We need a new pair of lever handles on round roses for ordinary interior doors. It's for joinery firms that fit out flats by the hundred. They waste time on sets that suit only one hand of door, and they get called back when levers droop because the latch spring has tired. They want a soft, hand-shaped lever, not a plain bar, in a satin metal look, with no screw heads showing on the roses. Reckon on 100,000 sets a year at a factory cost of about €9 a set.

Doors are 35 to 44 mm thick, indoors and dry. The latch is bought apart. It has an 8 mm square follower, is fully drawn after 35 degrees and reaches its own stop at 50. Its bolts pass at 38 mm centres, level with the follower. The fitting kit exists: M4 countersunk bolts into threaded sleeves, plus three 3.5 mm wood screws a side. Keep the rose within 60 mm across and 15 mm high. Keep the lever within 130 mm of the pivot and 70 mm of the door, with at least 35 mm behind it for fingers. Pressing it right down should take no more than 15 N at 100 mm out, before the latch adds its share. No rattle, and under 0.5 mm of end play. It must stand a 300 N pull on the grip 50 mm from the pivot, 20 N m from someone leaning on one lever without the latch feeling it, and 100,000 presses. The set should stay under 650 g. It ships put together as a pair, with 30 mm or less between the roses.

We're a die-casting shop with our own plating line. Our castings come out sound only up to about 6 mm thick, and assembly is by hand with simple tools.

## Design

**What the door and the hand ask**

Three loads matter. A 300 N pull, 50 mm out, puts 15 N m of bending on the pivot. Someone leaning puts 20 N m of torque on one lever. The everyday load is a press of about 40 degrees, 100,000 times. Everything that resists these has to fit in a rose under 15 mm high, around bolts at 38 mm centres.

**One set for either hand of door**

A straight symmetrical bar would need one lever die, but the customers want a shaped grip, and that has a top and a bottom. So the levers are mirror images, and the pair swaps faces to suit the door. To hold the cost, only the levers and their grip caps are handed. Base, cover, ring, bush, spring and stop plate are common. The base has a spring slot on each side of its lug and symmetrical stop pockets. The spring and the stop plate are turned over for the other hand.

**Hiding the bolts**

The bolts must be reached on site. Taking the lever off to reach them would mean releasing a wound spring, so the lever stays on and the cover comes off. A snap-on cover would need a notch to prise at, so this one screws onto the base by an M48 x 1 thread. That clears the M4 heads, which span 38 + 7.5 = 45.5 mm, and leads to a 54 mm cover. Its 33.6 mm opening passes over the grip.

A bright ring fills the opening. The cover clamps the ring's foot on a turret of the base. With the cover off, the ring slides up to the lever's 15.6 mm waist. Its 20.6 mm bore then lets it move 2.5 mm aside, so its edge stands at r 14.8, and the bolt heads begin at r 15.25.

**Lifting the lever from inside 13 mm**

The grip weighs about 120 g, centred about 50 mm out, which makes 0.06 N m. Each lever gets its own spring, so it doesn't rely on the latch.

A coil spring of round wire could do it: three turns of 1.75 mm wire at 26 mm mean diameter. It needs 7 mm of height, as a helix of three turns stands four wires high, and reaches about 1,190 MPa. A spiral of flat wire, 1.1 x 3.5 mm and about 205 mm long, gives the same torque in 3.5 mm of height. Its rate is EI/L = 80,000/205 = 390 N mm per radian. Wound up by 50 degrees it gives 0.34 N m at rest, and 0.63 N m after a further 42 degrees. The nominal stress is then 627/0.706 = 890 MPa. The spiral wins.

**Keeping a leaning weight off the latch**

The lever must stop between 35 and 50 degrees. A stop within the spigot's 8 mm radius would take 20/0.008 = 2,500 N, and a larger cast stop could not pass through the bush. So a separate plate of hardened C45, 2 mm thick, carries two ears out to r 21.2. Each ear takes 20/(2 x 0.0184) = about 540 N.

Four tabs drive the plate from keyways in the spigot. The ears allow 40 degrees, and the 0.2 mm of play at the tabs adds up to 2 more.

**Holding the lever without rattle**

The 16 mm spigot turns in a nylon bush. The lever's collar bears on the bush's flange. A circlip behind the stop plate holds the spigot in, and a wave washer between them keeps the faces together. The washer is 0.2 mm thick in a 0.5 mm space, so the lever can move out by 0.3 mm against it.

The spindle carries the bending of a pull across to the other rose: 15,000 N mm over 8³/6 = 85 mm³ is about 180 MPa, which hardened steel bears easily.

**One spindle for 35 to 44 mm doors**

Fitters will push the spindle home in one lever, and both set screws must still bite. Pushed home, its end stands 43.3 mm from the door face. On a 44 mm door a 110 mm spindle then passes the other screw's axis by 110 - 43.3 - 44 - 18.3 = 4.4 mm. Vee grooves 26 mm long seat the screws, which press the spindle against the socket and take out the slack.

The sockets are deeper than the doors need. The spare depth lets the pair close up for its carton, and it is drawn at 24 mm between the roses. A 105 mm spindle with sockets 4 mm shallower would also serve, closing to about 26 mm. I take the shorter pack, since the grooves make this a purpose-made spindle anyway.

**A hand-shaped grip that can be cast**

The grip reaches 118 mm from the pivot, about 90 mm of it beyond the rose, for four fingers. Its middle plane lies 51 mm from the door. That leaves about 40 mm behind it and puts its front at about 62 mm.

A solid grip is 12 to 14 mm thick, far over our 6 mm. It would also add about 60 g a lever and take the set to some 690 g. So the grip is cored out from underneath, with walls mostly of 3 to 4.5 mm and about 2 mm under the recess in its front. A 2 mm cap, bonded into a rebate, closes it. Four pairs of 0.1 mm pads set the glue gap and seat the cap flush. Each end of the cap has 0.3 mm of play, because both castings vary in length.

**Making the pieces**

Zinc die casting suits our trade, the volume and the cost aim. Forged brass would cost more in metal and machining. The castings get 1.5 degrees of general draft, and only the working faces are turned: spigot, collar face and groove, the base's rim and bush seat, the cover's mouth, bore and thread. Levers, caps and covers are polished, nickel plated, brushed and lacquered. The ring is chromed, and the base only passivated.

The bush is moulded in PA6. The stop plate is stamped, hardened and zinc plated. The spring is wound soft, then hardened. The spindle is sawn from drawn square bar, grooved and hardened. Circlips, wave washers and M5 x 6 set screws are bought.

**Putting it together**

Spring the bush into the base, lay the ring over it, screw on the cover and put the lever through. With the lever raised 50 degrees, lay in the greased spring from the door side. Turn the lever level to wind it, then drop in the stop plate, add the washer and snap in the circlip. Check the travel, then bond in the cap. Last, join both handles on the spindle and tighten the set screws.

**Check against the brief**

- Rose: met, 54 mm across and 13 mm high, 13.7 mm with the bush's flange, against 60 and 15 mm.
- Lever: met, 118 mm long, about 62 mm off the door, about 40 mm for fingers, against 130, 70 and at least 35 mm.
- Doors of 35 to 44 mm: met, also with the spindle pushed home.
- Either hand, latch and kit: met. The bolt behind the grip is awkward: the lever must be pressed and the driver tilted about 4 degrees.
- No screw heads on the roses: met. Each collar does show a set screw hole, on top.
- Travel: met, 40 to 42 degrees, between the latch's 35 and 50.
- Effort: the springs need 2 x 0.63/0.1 = 12.6 N. With friction I expect about 13 N, to be measured.
- End play: 0.3 mm as drawn, but not yet shown to stay under 0.5 mm. The tolerances of groove, bush flange, base, stop plate and circlip have to be added up.
- Rattle: to be tested. The wave washers and set screws take up the slack.
- 300 N pull: to be tested. The short nylon bush is the doubtful piece, and the pressure on its 4.8 mm length has to be worked out.
- 20 N m: to be tested. Each tab presses on the zinc keyway with about 190 MPa, so the keyways may bed in slightly. If only two tabs bear at first, it is about 380 MPa there, and the zinc may give until the others bear too. If the test leaves too much play, the plate must be thicker.
- Droop: met as drawn, 0.34 N m of spring against 0.06 N m of weight. What the spring keeps after 100,000 presses is to be measured.
- 100,000 presses: to be tested; the spring is worked hard. Its fatigue from 480 to 890 MPa, and at the tight bend by the tang, needs a sum first.
- Look: met, shaped grips in satin nickel, with one bright ring a side.
- Sound castings: to be tested. The heaviest spot, where the neck meets the grip, is right at our limit of about 6 mm; if it comes out porous, the neck must be slimmed there.
- Mass: about 570 g estimated, to be weighed.
- Packing: met, the pair closes to 23.4 mm of the 30 allowed.
- €9 a set: not costed. Zinc, common pieces and little turning serve it.

Two more weak spots. A short cap can stand about 0.15 mm proud at the nose, so cap and rebate need closer length tolerances. The stop plate can be laid in the wrong way up, which the travel check finds.

design.py (build123d, millimetres) builds the pieces and their assembly, and ends with product, the parts list, where each made piece names the folder of its shop programs. Its other words: bodies: what moves as one, the first standing still; joins: how the copies of a body hold; joints: a tree, each at 0 in the pose drawn; flexible: thin and springy; stops: copies that meet at the end of a range; springs: their two ends; order: each copy with the way it comes from, and how far; show: about six seconds of the product at work; stands: false if it is held, hung or bolted down; mounted: what a wall, door or bench holds; yearly: how many are made in a year; spec: the ratings, loads, sizes and flows of such a product.

FILE: design.py
"""Pair of sprung door levers on round rosettes.

The pieces of one handle share a frame: Z is the spindle's axis, out from the door's face at z = 0, and Y is up.
"""
from functools import cache
from math import asin, cos, degrees, radians, sin, sqrt, tan

from build123d import *


DOOR_GAP = 24
TRAVEL = 40  # degrees
DRAFT = 1.5
LEAD_IN = 0.3  # chamfers of spigot, socket and bush
PLATING = 0.04  # what copper and nickel add to a diameter, or take from a gap between two plated faces

# Cover
COVER_D, COVER_H = 54, 13
DOME_R, DOME_Z, DOME_H = 15, 1.2, 11.9  # centre and height of the dome's ellipse
RIM_GAP = 0.3  # the rim stays off the door, so that the cover seats on the ring
OPENING_D = 33.6  # passes over the grip, so that the cover comes right off for fitting
MOUTH_D, MOUTH_Z = 52.2, 1.3  # the bright chamfer on the door side
THREAD_D, THREAD_PITCH = 48, 1  # M48 x 1 between cover and base
BORE_Z, VAULT_R, LIP = 7.3, 23, 1.5  # inside of the cover

# Base
DECK_Z, THREAD_Z = 7, 4.5
TURRET_D, TURRET_Z, HUB_D, SEAT_D = 30, 10.4, 20.2, 17.8  # the ring stands on the turret, well above the screw heads
POCKET_D, POCKET_Z, BOSS_D = 43.6, 2, 6.8
# Both bases have plain holes: an M4 screw goes in from each face of the door, and the two meet in a 33 mm threaded sleeve inside it.
HOLE_R, HOLE_D = 19, 4.3  # at the latch's 38 mm centres
HOLE_ANGLES = (0, 180, 30, 150, 270)  # for two sleeves and three 3.5 mm wood screws
SINK_D, SINK_RECESS = 7.8, 0.5  # a DIN 965 M4 head, 7.5 x 2.2, lies 0.2 under the deck
LUG_W, WINDOW_W, WINDOW_D = 4.5, 17, 38.6  # the lug ends at the rim of the stop plate, which turns past it
ROOM_D = 28  # the spring's room
ANCHOR_W, ANCHOR_R, ANCHOR_Z = 11, 20, 9.9  # block behind the lug, with a slot for the spring's leg on each side
EAR_POCKETS = ((191, 259), (281, 349))  # degrees: the stop plate's ears swing in these, and their flanks are the stops

# Centre ring and bush
RING_D, RING_BORE, RING_WALL, SKIRT_D = 33, 20.6, 1.1, 28.4
RING_FOOT_D = 34.6  # clamped on the turret by the cover; slid up to the waist and aside, the ring bares each screw's head
FLANGE_D, FLANGE_T = 20.2, 0.7  # the dark band between ring and collar
BUSH_BORE = 16.2
BUSH_SLIT = 1.2  # the bush closes by up to 0.35 to enter its seat, however the nylon shrinks or swells

# Neck of the lever
COLLAR_D, COLLAR_Z, SHOULDER_Z, SHOULDER_R = 19.4, COVER_H + FLANGE_T, 23.5, 1.8
WAIST_D, FLARE_Z = 15.6, 31
STEP_D, STEP_Z, STEP = 19.4, 43.5, 0.4
NECK_Z = 46.5  # where the neck ends inside the grip
SCREW_D, SCREW_PITCH, SCREW_Z = 5, 0.8, 18.3
SPIGOT_D, SPIGOT_END = 16, 0.4  # it ends inside the base, clear of the door whatever the spindle's hole
GROOVE_D, GROOVE_W, GROOVE_LAND = 15.2, 1.1, 1.2  # for a DIN 471 16 x 1 circlip
KEY_W, KEY_R = 3.2, 5.5  # four keyways drive the stop plate's tabs; the wall of the socket stays closed under them
SOCKET, SOCKET_Z, SOCKET_DRAFT = 8.1, 42.5, 0.3  # for the 8 mm spindle: pushed home, it ends 4.4 past the other set screw's axis on a 44 mm door
CORE_D, CORE_Z = 7.6, 45.5  # cores the head out beyond the socket

# Grip. Rows: x, height of the middle, half height, half depth, fullness (2 is an ellipse)
GRIP_Z = 51
GRIP = [(-11.5, -0.5, 11.5, 6.5, 3.4), (0, 0, 11.5, 7, 3.4), (12, 1.5, 10.5, 7, 3.3), (26, 2.5, 9, 6.5, 3.2), (41, 1, 7.5, 7, 3),
        (60, -3.5, 6.5, 8.5, 2.8), (80, -8.5, 6.5, 10.5, 2.5), (100, -11, 6, 10, 2.5), (118, -9.5, 6, 5, 2.5)]
GRIP_ENDS = (11.5, 6)  # lengths over which nose and tip round off
# Teardrop recess in its front, in the same columns
DISH = [(-7, -0.5, 7, 3, 2), (0, 0, 7, 3, 2), (14, 2.5, 5.5, 2.5, 2), (28, 3, 3.5, 2, 2), (40, 1, 2, 1.5, 2), (51.5, -1.5, 1, 1, 2)]
DISH_ENDS = (7, 1.2)
RIM_W, RIM_H = 0.7, 0.35
# Hollow in the grip, in the same columns. Zinc casts sound only to 6 mm, so the grip is cored from underneath and shut by a flush cap
HOLLOW = [(-7.5, -14, 22, 3, 2.3), (10, -11.5, 20.5, 3, 2.3), (26, -8.5, 16.5, 3, 2.4), (41, -8.5, 14, 3.5, 2.6),
          (60, -11.5, 11, 5, 2.8), (80, -16.5, 11, 7, 2.8), (100, -19, 10.5, 6.5, 2.8), (113, -18, 10.5, 3.5, 2.8)]
HOLLOW_ENDS, HOLLOW_Z = (4, 5), 50.5
CAP_T, CAP_LEDGE, GLUE = 2, 0.8, 0.1  # the cap lies in a rebate, into which the fingers press it
CAP_END_PLAY = 0.3  # at each end, after plating: cap and rebate are both as cast, and each may be 0.25 off in length
PAD_L, PAD_PITCH, PADS = 3, 33, 4  # pairs of pads on the rebate's ledge, as high as the glue is thick, seat the cap flush

# Stack on the spigot, from the door outward
CLIP_T = 1
WASHER_D, WASHER_BORE, WASHER_T = 24, 16.4, 0.2
WASHER_H, WASHER_FREE, WAVES = 0.5, 1.2, 3  # with about 20 N it draws the collar onto the bush and takes up the end play
PLATE_D, PLATE_T = 30, 2
NOTCH = (45, 100)  # degrees: bares the spring at the lug
PLATE_BORE, TAB_W, TAB_R, EAR_R = 16.7, 3, 5.7, 21.3
CLIP_Z = SPIGOT_END + GROOVE_LAND
PLATE_Z = CLIP_Z + CLIP_T + WASHER_H
LEDGE_Z = PLATE_Z + PLATE_T

# Spiral spring of flat wire, greased. Its first turn lies on the spigot and its leg is held in a slot, so that it bends evenly
WIRE_T, WIRE_W = 1.1, 3.5
COIL_R, COIL_STEP, COIL_START, HALF_TURNS = 8.8, 0.75, 12, 5  # first half turn, growth of each next one, angle at which they start
HOOK_R, TANG, LEG_R, LEG = 1.6, 1.3, 2.2, 3
WIRE_SLOT = 1.4  # for tang and leg
PRELOAD = 50
LEG_PRELOAD = 8  # degrees by which the leg is bent further, to bear on both walls of its slot
ROOM_Z = LEDGE_Z + WIRE_W + 0.3
SPRING_Z = (LEDGE_Z + ROOM_Z) / 2

# Grooved spindle for the latch's 8 mm square follower, and its set screws
SPINDLE, SPINDLE_L, SPINDLE_R, SPINDLE_LEAD = 8, 110, 0.5, 1
VEE_W, VEE_L = 5, 26
SCREW_L, SCREW_TIP, SCREW_KEY = 6, 3.5, 2.5


def curve(rows, column):
    """One column of the rows as a smooth function of x."""
    spline = Edge.make_spline([(row[0], row[column]) for row in rows], parameters=[row[0] for row in rows]).geom_adaptor()
    return lambda x: spline.Value(x).Y()


def section(x, y, z, high, deep, n):
    """A rounded outline across X, centred on y and z, with its seam underneath."""
    turns = [radians(15 * k - 90) for k in range(24)]
    spokes = [(a, (abs(sin(a)) ** n + abs(cos(a)) ** n) ** (-1 / n)) for a in turns]
    points = [(x, y + high * r * sin(a), z + deep * r * cos(a)) for a, r in spokes]
    return Wire([Edge.make_spline(points, periodic=True, parameters=list(range(25)))])


def body(rows, ends, level, grow=0.0):
    """A smooth solid through the rows, centred on z = level(x), rounded off at both ends and larger all round by grow."""
    y, high, deep, full = (curve(rows, column) for column in (1, 2, 3, 4))
    first, last = rows[0][0] + ends[0], rows[-1][0] - ends[1]
    closing = [cos(radians(a)) for a in (3, 8, 16, 27, 40, 55, 72)]
    middle = [first + (last - first) * (k / 22 - sin(radians(360 * k / 22)) / 10) for k in range(23)]
    nose = [(first - (ends[0] + grow) * s, s) for s in closing]
    tip = [(last + (ends[1] + grow) * s, s) for s in closing[::-1]]
    sections = []
    for x, s in [*nose, *((x, 0) for x in middle), *tip]:
        n = full(x)
        sections.append(section(x, y(x), level(x), (high(x) + grow) * sqrt(1 - s * s), (deep(x) + grow) * (1 - s ** n) ** (1 / n), n))
    return Solid.make_loft(sections)


def lean(depth):
    """How far a drafted wall leans over this depth."""
    return depth * tan(radians(DRAFT))


def sector(start, end, radius):
    """A slice of a disc about Z, between two angles."""
    with BuildSketch(mode=Mode.PRIVATE) as piece:
        with BuildLine():
            arc = CenterArc((0, 0), radius, start, end - start)
            Polyline(arc @ 1, (0, 0), arc @ 0)
        make_face()
    return piece.sketch


@cache
def make_wave():
    return body(GRIP, GRIP_ENDS, lambda x: GRIP_Z)


def make_hollow(grow=0.0):
    return body(HOLLOW, HOLLOW_ENDS, lambda x: HOLLOW_Z, grow)


def make_rebate(play=0.0, longer=0.0):
    """The room that the cap takes in the grip's underside, with upright walls, running on downward; with play all round, and longer at each end."""
    first, last = HOLLOW[0][0], HOLLOW[-1][0]
    rows = [(x + longer * (2 * x - first - last) / (last - first), y, 3 * high, deep, n) for x, y, high, deep, n in HOLLOW]
    walls = body(rows, HOLLOW_ENDS, lambda x: HOLLOW_Z, CAP_LEDGE + play)
    return (walls - Pos(0, CAP_T + play, 0) * make_wave()).solids().sort_by(Axis.Y)[0]


def make_pads():
    """Slices across the grip that reach down to the plated cap's back. The hollow leaves two pads of each."""
    with BuildPart() as part:
        with Locations([(k * PAD_PITCH, 0, GRIP_Z) for k in range(PADS)]):
            Box(PAD_L, COVER_D, COVER_D)
        add(Pos(0, CAP_T + PLATING, 0) * make_wave(), mode=Mode.INTERSECT)
    return part.part


@cache
def make_grip():
    """The wave, with the raised rim and the recess in its front and the hollow underneath."""
    deep = curve(GRIP, 3)
    rim = body([(x, y, high, 7, n) for x, y, high, _, n in DISH], DISH_ENDS, lambda x: GRIP_Z + deep(x) - 0.8, RIM_W)
    with BuildPart() as part:
        add(make_wave())
        add(Pos(0, 0, RIM_H) * make_wave() & rim)
        add(body(DISH, DISH_ENDS, lambda x: GRIP_Z + deep(x) + RIM_H + 0.1), mode=Mode.SUBTRACT)
        add(make_rebate(GLUE + PLATING, CAP_END_PLAY - GLUE) - make_pads(), mode=Mode.SUBTRACT)
        add(make_hollow(), mode=Mode.SUBTRACT)
    return part.part


@cache
def make_right_grip_cap():
    with BuildPart() as part:
        add(make_rebate())
        add(make_wave(), mode=Mode.INTERSECT)
    return part.part


def make_left_grip_cap():
    return mirror(make_right_grip_cap(), Plane.YZ)


def make_socket():
    """The square socket with its lead-in, the core beyond it, and the keyways round the spigot's end."""
    mouth = SOCKET + 2 * (SOCKET_Z - SPIGOT_END) * tan(radians(SOCKET_DRAFT))
    flare, out = TAB_R + TANG, SPIGOT_D / 2 + 1
    with BuildPart() as part:
        with BuildSketch(Plane.XY.offset(SOCKET_Z)):
            RectangleRounded(SOCKET, SOCKET, SPINDLE_R)
        extrude(amount=SPIGOT_END - SOCKET_Z - 1, taper=-SOCKET_DRAFT)
        with BuildSketch(Plane.XY.offset(SOCKET_Z)):
            Circle(CORE_D / 2)
        extrude(amount=CORE_Z - SOCKET_Z, taper=DRAFT)
        fillet(part.edges().sort_by(Axis.Z)[-1], 0.5)
        with BuildSketch(Plane.XY.offset(SPIGOT_END + 2 * LEAD_IN)):
            RectangleRounded(mouth - 2 * LEAD_IN, mouth - 2 * LEAD_IN, SPINDLE_R)
        extrude(amount=-3 * LEAD_IN, taper=-45)
        with BuildSketch(Plane.XY.offset(LEDGE_Z + 0.1)), PolarLocations(KEY_R, 4):
            RectangleRounded(out - KEY_R, KEY_W, 0.4, align=(Align.MIN, Align.CENTER))
        extrude(amount=-LEDGE_Z - 1, taper=-SOCKET_DRAFT)
        # the upper one runs on as the slot of the spring's tang, flared for its bend
        with BuildSketch(Plane.XY.offset(LEDGE_Z)):
            side = [(WIRE_SLOT / 2, KEY_R + 0.1), (WIRE_SLOT / 2, flare), (TAB_W / 2, flare + (TAB_W - WIRE_SLOT) / 2), (TAB_W / 2, out - 0.5)]
            Polygon(*side, *((-x, y) for x, y in side[::-1]), align=None)
        extrude(amount=ROOM_Z - LEDGE_Z)
    return part.part


def make_casting(stock=0.0):
    """The right lever as cast, with stock on the spigot."""
    spigot, waist = SPIGOT_D / 2 + stock, WAIST_D / 2
    with BuildPart() as part:
        with BuildSketch(Plane.XZ) as outline:
            with BuildLine():
                Polyline((0, NECK_Z), (0, SPIGOT_END), (spigot - LEAD_IN, SPIGOT_END), (spigot, SPIGOT_END + LEAD_IN), (spigot, COLLAR_Z - stock),
                         (COLLAR_D / 2, COLLAR_Z - stock), (COLLAR_D / 2, SHOULDER_Z), (waist, SHOULDER_Z), (waist, FLARE_Z))
                TangentArc((waist, FLARE_Z), (STEP_D / 2 - STEP, STEP_Z), tangent=(0, 1))
                Polyline((STEP_D / 2 - STEP, STEP_Z), (STEP_D / 2, STEP_Z), (STEP_D / 2, NECK_Z), (0, NECK_Z))
            make_face()
            fillet(outline.vertices().sort_by_distance((COLLAR_D / 2, SHOULDER_Z))[0], SHOULDER_R)
        add(Rot(0, 0, -90) * revolve(axis=Axis.Z, mode=Mode.PRIVATE))
        add(make_grip())
        add(make_socket(), mode=Mode.SUBTRACT)
    return part.part


@cache
def make_right_lever():
    with BuildPart() as part:
        add(make_casting())
        # circlip groove, and the tapped hole of the set screw
        with BuildSketch(Plane.XY.offset(CLIP_Z)):
            Circle(SPIGOT_D)
            Circle(GROOVE_D / 2, mode=Mode.SUBTRACT)
        extrude(amount=GROOVE_W, mode=Mode.SUBTRACT)
        with BuildSketch(Plane.XZ):
            with Locations((0, SCREW_Z)):
                Circle(SCREW_D / 2)
        extrude(amount=-COLLAR_D, mode=Mode.SUBTRACT)
    return part.part


def make_left_lever():
    return mirror(make_right_lever(), Plane.YZ)


def make_base():
    rim, edge = THREAD_D / 2, THREAD_PITCH * 0.6
    holes = [Rot(0, 0, angle) * Pos(HOLE_R, 0) for angle in HOLE_ANGLES]
    outward = (Align.CENTER, Align.MIN)
    with BuildPart() as part:
        with BuildSketch(Plane.XZ) as outline:
            Polygon((0, 0), (rim - edge, 0), (rim, edge), (rim, THREAD_Z), (rim - edge, THREAD_Z + edge), (rim - edge, DECK_Z),
                    (TURRET_D / 2, DECK_Z), (TURRET_D / 2 - lean(TURRET_Z - DECK_Z), TURRET_Z), (HUB_D / 2 + lean(COVER_H - TURRET_Z), TURRET_Z),
                    (HUB_D / 2, COVER_H), (0, COVER_H), align=None)
            fillet(outline.vertices().sort_by_distance((HUB_D / 2, TURRET_Z))[0], 1)
        revolve(axis=Axis.Z)
        # shallow pockets between the upper bosses
        with BuildSketch() as pockets:
            add(sector(0, 180, POCKET_D / 2))
            with Locations(holes):
                Circle(BOSS_D / 2, mode=Mode.SUBTRACT)
            fillet(pockets.vertices().filter_by(lambda v: Vector(v).length > POCKET_D / 2 - 0.01), 0.8)
        extrude(amount=POCKET_Z, mode=Mode.SUBTRACT)
        fillet(part.edges(Select.LAST).group_by(Axis.Z)[-1], 0.5)
        # the lug, with a window on each side and the anchor block behind it
        with BuildSketch():
            Rectangle(WINDOW_W, WINDOW_D, align=outward)
            Circle(WINDOW_D / 2, mode=Mode.INTERSECT)
        extrude(amount=DECK_Z, taper=DRAFT, mode=Mode.SUBTRACT)
        with BuildSketch(), Locations((0, ROOM_D / 2)):
            Rectangle(LUG_W, (POCKET_D - ROOM_D) / 2 + 0.5, align=outward)
        extrude(amount=DECK_Z, taper=-DRAFT)
        for end in (LEDGE_Z, ANCHOR_Z):
            with BuildSketch(Plane.XY.offset(DECK_Z)), Locations((0, HUB_D / 2 + 2)):
                RectangleRounded(ANCHOR_W, ANCHOR_R - HUB_D / 2 - 2, 1, align=outward)
            extrude(amount=end - DECK_Z, taper=DRAFT)
        # the seat of the stop plate with the pockets of its ears
        with BuildSketch() as seat:
            Circle(PLATE_D / 2 + 0.35)
            add([sector(start, end, POCKET_D / 2) for start, end in EAR_POCKETS])
            fillet(seat.vertices().filter_by(lambda v: v.Y < -1), 0.8)
        extrude(amount=LEDGE_Z, taper=DRAFT, mode=Mode.SUBTRACT)
        # the spring's room, with the slots for the leg of either hand
        with BuildSketch(Plane.XY.offset(LEDGE_Z)) as room:
            Rectangle(LUG_W + 2 * (lean(ROOM_Z) + WIRE_SLOT), ANCHOR_R - 1.1, align=outward)
            with Locations((0, PLATE_D / 2)):
                Rectangle(LUG_W + 2 * lean(LEDGE_Z), ANCHOR_R, align=outward, mode=Mode.SUBTRACT)
            Circle(ROOM_D / 2)
            fillet(room.vertices().filter_by(lambda v: v.Y > 1), 0.3)
        extrude(amount=ROOM_Z - LEDGE_Z, taper=DRAFT, mode=Mode.SUBTRACT)
        # cored fixing holes, recessed and countersunk from the front, and the seat of the bush
        with Locations(holes):
            Cone(HOLE_D / 2 + lean(DECK_Z), HOLE_D / 2, DECK_Z, align=(Align.CENTER, Align.CENTER, Align.MIN), mode=Mode.SUBTRACT)
            with Locations((0, 0, DECK_Z - SINK_RECESS)):
                Cone(0, SINK_D / 2, SINK_D / 2, align=(Align.CENTER, Align.CENTER, Align.MAX), mode=Mode.SUBTRACT)
                Cylinder(SINK_D / 2, SINK_RECESS, align=(Align.CENTER, Align.CENTER, Align.MIN), mode=Mode.SUBTRACT)
        Hole(SEAT_D / 2)
    return part.part


def make_cover():
    foot, lip = TURRET_Z + RING_WALL, OPENING_D / 2 + LIP
    with BuildPart() as part:
        with BuildSketch(Plane.XZ) as outline:
            with Locations((DOME_R, DOME_Z)):
                Ellipse(COVER_D / 2 - DOME_R, DOME_H)
            Polygon((OPENING_D / 2 + lean(COVER_H - foot), foot), (OPENING_D / 2, DOME_Z), (COVER_D, DOME_Z), (COVER_D, COVER_H), (OPENING_D / 2, COVER_H),
                    align=None, mode=Mode.INTERSECT)
            Polygon((MOUTH_D / 2, RIM_GAP), (COVER_D / 2, RIM_GAP), (COVER_D / 2, DOME_Z), (THREAD_D / 2, DOME_Z), align=None)
            with BuildLine():
                Polyline((lip, foot), (0, foot), (0, RIM_GAP), (MOUTH_D / 2, RIM_GAP), (THREAD_D / 2, MOUTH_Z), (THREAD_D / 2, BORE_Z), (VAULT_R, BORE_Z))
                RadiusArc((VAULT_R, BORE_Z), (lip, foot), -8)
            make_face(mode=Mode.SUBTRACT)
            fillet(outline.vertices().sort_by(Axis.Y)[-1], 0.3)
        revolve(axis=Axis.Z)
    return part.part


def make_centre_ring():
    outer, inner, foot, under = RING_D / 2, SKIRT_D / 2, TURRET_Z + RING_WALL, COVER_H - RING_WALL
    with BuildPart() as part:
        with BuildSketch(Plane.XZ) as outline:
            Polygon((inner, TURRET_Z), (RING_FOOT_D / 2, TURRET_Z), (RING_FOOT_D / 2, foot), (outer + lean(COVER_H - foot), foot), (outer, COVER_H),
                    (RING_BORE / 2, COVER_H), (RING_BORE / 2, under), (inner - lean(under - TURRET_Z), under), align=None)
            fillet(outline.vertices().group_by(Axis.Y)[-1], 0.2)
            fillet(outline.vertices().sort_by_distance((inner, under))[0], 0.5)
        revolve(axis=Axis.Z)
    return part.part


def make_bush():
    with BuildPart() as part:
        with BuildSketch(Plane.XY.offset(COVER_H)):
            Circle(FLANGE_D / 2)
        extrude(amount=FLANGE_T)
        with BuildSketch(Plane.XY.offset(COVER_H)):
            Circle(SEAT_D / 2)
        extrude(amount=ROOM_Z - COVER_H)
        chamfer(part.edges().sort_by(Axis.Z)[0], LEAD_IN)
        with Locations((0, 0, COLLAR_Z)):
            CounterSinkHole(BUSH_BORE / 2, BUSH_BORE / 2 + LEAD_IN, counter_sink_angle=90)
        Box(FLANGE_D, BUSH_SLIT, 2 * COVER_H, align=(Align.MAX, Align.CENTER, Align.MIN), mode=Mode.SUBTRACT)
    return part.part


def make_stop_plate():
    """As it lies at rest: the spring holds the tabs on their keyways' walls and the ears on the stops. It is turned over for the other hand."""
    ears = [offset(sector(start + TRAVEL, end, EAR_R), -lean(LEDGE_Z)) for start, end in EAR_POCKETS]
    notch = sector(*NOTCH, PLATE_D) - Circle(WASHER_D / 2)
    with BuildPart() as part:
        with BuildSketch() as outline:
            Circle(PLATE_D / 2)
            add(ears)
            add(notch, mode=Mode.SUBTRACT)
            Circle(PLATE_BORE / 2, mode=Mode.SUBTRACT)
            with PolarLocations(TAB_R, 4), Locations((0, -KEY_W / 2)):
                Rectangle(PLATE_BORE / 2 - TAB_R + 1, TAB_W, align=(Align.MIN, Align.MIN))
            fillet(outline.vertices(), 0.4)
        extrude(amount=PLATE_T)
    return part.part


def make_washer():
    """A wave washer, as it is pressed between circlip and stop plate."""
    turns = [radians(a) for a in range(0, 360, 10)]
    rims = [Edge.make_spline([(d / 2 * cos(a), d / 2 * sin(a), (WASHER_H - WASHER_T) * cos(WAVES * a / 2) ** 2) for a in turns], periodic=True)
            for d in (WASHER_BORE, WASHER_D)]
    with BuildPart() as part:
        extrude(Face.make_surface_from_curves(*rims), amount=WASHER_T, dir=(0, 0, 1))
    return part.part


def spring_path():
    """The wire's middle line, from the tang in the spigot's slot to the leg that lies on the lug, and its bends (radius, degrees)."""
    bends = [(HOOK_R, 90 + COIL_START), *((COIL_R + k * COIL_STEP, 180) for k in range(HALF_TURNS))]
    tang_x = (WIRE_T - WIRE_SLOT) / 2
    edges = [Line((tang_x, TAB_R), (tang_x, TAB_R + TANG))]
    for radius, angle in bends:
        edges.append(JernArc(edges[-1] @ 1, edges[-1] % 1, radius, angle))
    radius = COIL_R + HALF_TURNS * COIL_STEP
    centre_x = (edges[-1] @ 1).X - radius * sin(radians(COIL_START))
    leg_x = -(LUG_W + WIRE_T) / 2 - lean(SPRING_Z + WIRE_W / 2)
    past_top = degrees(asin((centre_x - leg_x - LEG_R) / (radius + LEG_R)))
    bends += [(radius, 180 - COIL_START + past_top), (LEG_R, -90 - past_top)]
    for radius, angle in bends[-2:]:
        edges.append(JernArc(edges[-1] @ 1, edges[-1] % 1, radius, angle))
    edges.append(Line(edges[-1] @ 1, edges[-1] @ 1 + (0, LEG)))
    return Wire([line.edge() for line in edges]), bends


def make_spring():
    path, _ = spring_path()
    with BuildPart() as part:
        with BuildSketch(Plane(path @ 0, x_dir=(1, 0, 0), z_dir=(0, 1, 0))):
            Rectangle(WIRE_T, WIRE_W)
        sweep(path=path)
    return part.part

def make_spindle():
    """Along X. A set screw seats in the vee at each end and clamps it on the floor of the socket."""
    top, start = SPINDLE / 2, SPINDLE_L / 2 - VEE_L
    with BuildPart() as part:
        Box(SPINDLE_L, SPINDLE, SPINDLE)
        fillet(part.edges().filter_by(Axis.X), SPINDLE_R)
        # each end is turned to a blunt cone, which finds the follower and the socket
        with BuildSketch():
            Trapezoid(SPINDLE_L + SPINDLE - 2 * SPINDLE_LEAD, SPINDLE, 45, align=(Align.CENTER, Align.MIN))
            Rectangle(SPINDLE_L, 2 * SPINDLE, mode=Mode.INTERSECT)
        revolve(axis=Axis.X, mode=Mode.INTERSECT)
        with BuildSketch(Plane.YZ.offset(start)):
            Polygon((-VEE_W / 2, top), (0, top - VEE_W / 2), (VEE_W / 2, top), align=None)
        cut = extrude(amount=VEE_L, mode=Mode.PRIVATE)
        with Locations((start, 0, top)):
            point = Cone(0, VEE_W / 2, VEE_W / 2, align=(Align.CENTER, Align.CENTER, Align.MAX), mode=Mode.PRIVATE)
        with PolarLocations(0, 2):
            add([cut, point], mode=Mode.SUBTRACT)
    return part.part


def make_circlip():
    """DIN 471 16 x 1, as it sits in its groove."""
    with BuildPart() as part:
        with BuildSketch():
            with Locations((0, -0.5)):
                Circle(GROOVE_D / 2 + 1.7)
            with GridLocations(4.6, 0, 2, 1), Locations((0, GROOVE_D / 2 + 1.4)):
                RectangleRounded(3.4, 4.4, 1.4)
                with Locations((0, 0.4)):
                    Circle(0.85, mode=Mode.SUBTRACT)
            Circle(GROOVE_D / 2, mode=Mode.SUBTRACT)
            Rectangle(1.4, SPIGOT_D, align=(Align.CENTER, Align.MIN), mode=Mode.SUBTRACT)
        extrude(amount=CLIP_T)
    return part.part


def make_set_screw():
    """ISO 4026 M5 x 6, flat point."""
    with BuildPart() as part:
        Cylinder(SCREW_D / 2, SCREW_L, align=(Align.CENTER, Align.CENTER, Align.MAX))
        chamfer(part.edges().sort_by(Axis.Z)[0], (SCREW_D - SCREW_TIP) / 2)
        with BuildSketch():
            RegularPolygon(SCREW_KEY / 2, 6, major_radius=False)
        extrude(amount=-2, mode=Mode.SUBTRACT)
    return part.part


AXIS_Z = COVER_D / 2
NEAR = Location((0, -DOOR_GAP / 2, AXIS_Z), (90, 0, 0))
FAR = Location((0, DOOR_GAP / 2, AXIS_Z), (90, 180, 0))
SCREW_TOP = (SPINDLE - VEE_W + SCREW_TIP) / 2 + SCREW_L
SPRINGS = [NEAR * Pos(0, 0, SPRING_Z), FAR * Pos(0, 0, SPRING_Z) * Rot(0, 180, 0)]

if __name__ == "__main__":
    base, cover, ring, bush = make_base(), make_cover(), make_centre_ring(), make_bush()
    spring, plate, washer, clip, screw = make_spring(), make_stop_plate(), make_washer(), make_circlip(), make_set_screw()
    assembly = Compound(children=[
        *[side * base for side in (NEAR, FAR)],  # Base
        *[side * cover for side in (NEAR, FAR)],  # Cover
        *[side * ring for side in (NEAR, FAR)],  # Centre ring
        *[side * bush for side in (NEAR, FAR)],  # Bush
        NEAR * make_right_lever(),  # Right lever-1
        FAR * make_left_lever(),  # Left lever-1
        NEAR * make_right_grip_cap(),  # Right grip cap-1
        FAR * make_left_grip_cap(),  # Left grip cap-1
        *[place * spring for place in SPRINGS],  # Return spring
        *[place * plate for place in (NEAR * Pos(0, 0, PLATE_Z), FAR * Pos(0, 0, LEDGE_Z) * Rot(0, 180, 0))],  # Stop plate
        *[side * Pos(0, 0, CLIP_Z + CLIP_T) * washer for side in (NEAR, FAR)],  # Spacer washer
        *[side * Pos(0, 0, CLIP_Z) * clip for side in (NEAR, FAR)],  # Circlip
        Location((0, 0, AXIS_Z), (0, 0, 90)) * make_spindle(),  # Spindle-1
        *[side * Pos(0, SCREW_TOP, SCREW_Z) * Rot(-90, 0, 0) * screw for side in (NEAR, FAR)],  # Set screw
    ])


def handle(n, hand, out):
    """The steps that build one handle; out is the way along y from the door to its grip."""
    front = [{"put": [copy], "from": [0, out, 0], "travel": 20} for copy in (f"Bush-{n}", f"Centre ring-{n}", f"Cover-{n}", f"{hand} lever-1")]
    cap = {"put": [f"{hand} grip cap-1"], "from": [0, 0, -1], "travel": 15}
    back = [{"put": [f"{piece}-{n}"], "from": [0, -out, 0], "travel": 12} for piece in ("Return spring", "Stop plate", "Spacer washer", "Circlip")]
    return {"group": f"handle {n}", "steps": [{"put": [f"Base-{n}"]}, *front, *back, cap]}


def rim_thread(male):
    return [{"male": male, "d": THREAD_D, "pitch": THREAD_PITCH, "from": [0, 0, MOUTH_Z], "to": [0, 0, THREAD_Z]}]


TANG_TIP, LEG_TIP = spring_path()[0] @ 0, spring_path()[0] @ 1
SATIN = "satin nickel"

product = {
    "name": "Pair of door levers on round rosettes",
    "yearly": 100000,
    "pieces": {
        "Right lever": {"folder": "right_lever", "material": "zinc", "finish": SATIN},
        "Left lever": {"folder": "left_lever", "material": "zinc", "finish": SATIN},
        "Right grip cap": {"folder": "right_grip_cap", "material": "zinc", "finish": SATIN},
        "Left grip cap": {"folder": "left_grip_cap", "material": "zinc", "finish": SATIN},
        "Base": {"folder": "base", "material": "zinc", "finish": "#8f9bab zinc", "threads": rim_thread(True)},
        "Cover": {"folder": "cover", "material": "zinc", "finish": SATIN, "threads": rim_thread(False)},
        "Centre ring": {"folder": "centre_ring", "material": "zinc", "finish": "chrome"},
        "Bush": {"folder": "bush", "material": "PA6", "finish": "dark grey plastic"},
        "Return spring": {"folder": "return_spring", "material": "spring steel", "finish": "blackened steel"},
        "Stop plate": {"folder": "stop_plate", "material": "steel C45", "finish": "zinc steel"},
        "Spacer washer": {"bought": f"wave washer {WASHER_BORE} x {WASHER_D} x {WASHER_T}, free height {WASHER_FREE}", "material": "spring steel", "finish": "zinc steel",
                          "flexible": True},
        "Spindle": {"folder": "spindle", "material": "steel C45", "finish": "zinc steel"},
        "Circlip": {"bought": "DIN 471 circlip 16 x 1", "material": "spring steel", "finish": "blackened steel", "flexible": True},
        "Set screw": {"bought": "ISO 4026 set screw M5x6 with nylon locking patch", "material": "alloy steel 42CrMo4", "finish": "blackened steel",
                      "threads": [{"male": True, "d": SCREW_D, "pitch": SCREW_PITCH, "from": [0, 0, 0], "to": [0, 0, (SCREW_D - SCREW_TIP) / 2 - SCREW_L]}]},
    },
    "bodies": {  # bushes and washers are only shut in, and may creep round
        "rosettes": ["Base-1", "Base-2"],
        "levers": ["Right lever-1", "Left lever-1", "Right grip cap-1", "Left grip cap-1", "Spindle-1",
                   *(f"{piece}-{n}" for piece in ("Stop plate", "Spacer washer", "Circlip", "Set screw") for n in (1, 2))],
    },
    # each circlip is opened with pliers and springs shut in its groove
    "joins": [["Circlip-1", "Right lever-1", "snap"], ["Circlip-2", "Left lever-1", "snap"],
              ["Right grip cap-1", "Right lever-1", "glue"], ["Left grip cap-1", "Left lever-1", "glue"]],
    # the play of the stop plates' tabs adds about 2 degrees to the range
    "joints": [{"name": "press", "type": "hinge", "on": "rosettes", "moves": "levers", "at": [0, 0, AXIS_Z], "axis": [0, 1, 0], "range": [0, TRAVEL]}],
    "stops": [{"joint": "press", "at": angle, "between": [f"Stop plate-{n}", f"Base-{n}"]} for angle in (0, TRAVEL) for n in (1, 2)],
    "springs": [{"copy": f"Return spring-{n}", "from": ["rosettes", (place * Pos(LEG_TIP)).position], "to": ["levers", (place * Pos(TANG_TIP)).position]}
                for n, place in enumerate(SPRINGS, 1)],
    # covers and set screws are screwed in; each spring goes in slack with its lever raised by PRELOAD, and is wound by
    # turning the lever level before the stop plate is laid in
    "order": [
        handle(1, "Right", -1),
        handle(2, "Left", 1),
        {"put": ["@handle 2"]},
        {"put": ["Spindle-1"], "from": [0, -1, 0], "travel": 50},
        {"put": ["@handle 1"], "from": [0, -1, 0], "travel": 50},
        {"put": ["Set screw-1", "Set screw-2"], "from": [0, 0, 1], "travel": 12},
    ],
    "show": [{"move": {"press": TRAVEL}, "seconds": 1.8}, {"move": {"press": 0}, "seconds": 1.2}] * 2,
    "stands": False,
    "mounted": ["Base-1", "Base-2"],  # on the two faces of a door, whose M4 screws, sleeves and wood screws are left out
    "spec": {
        # the spindle turns the follower of a latch that is sold apart, against 1 N m of its spring
        "work": [{"drive": "press", "by": "hand", "out": "press", "travel": TRAVEL, "newtons": 1000}],
        # the door is pulled by the grip, 50 mm out from the spindle
        "loads": [{"on": "Right lever-1", "newtons": 300, "way": [0, -1, 0], "at": [50, -DOOR_GAP / 2 - GRIP_Z, AXIS_Z]},
                  {"joint": "press", "newton_metres": 20}],
        "mates": [["Base-1", "holes 38"], ["Base-2", "holes 38"]],
    },
}
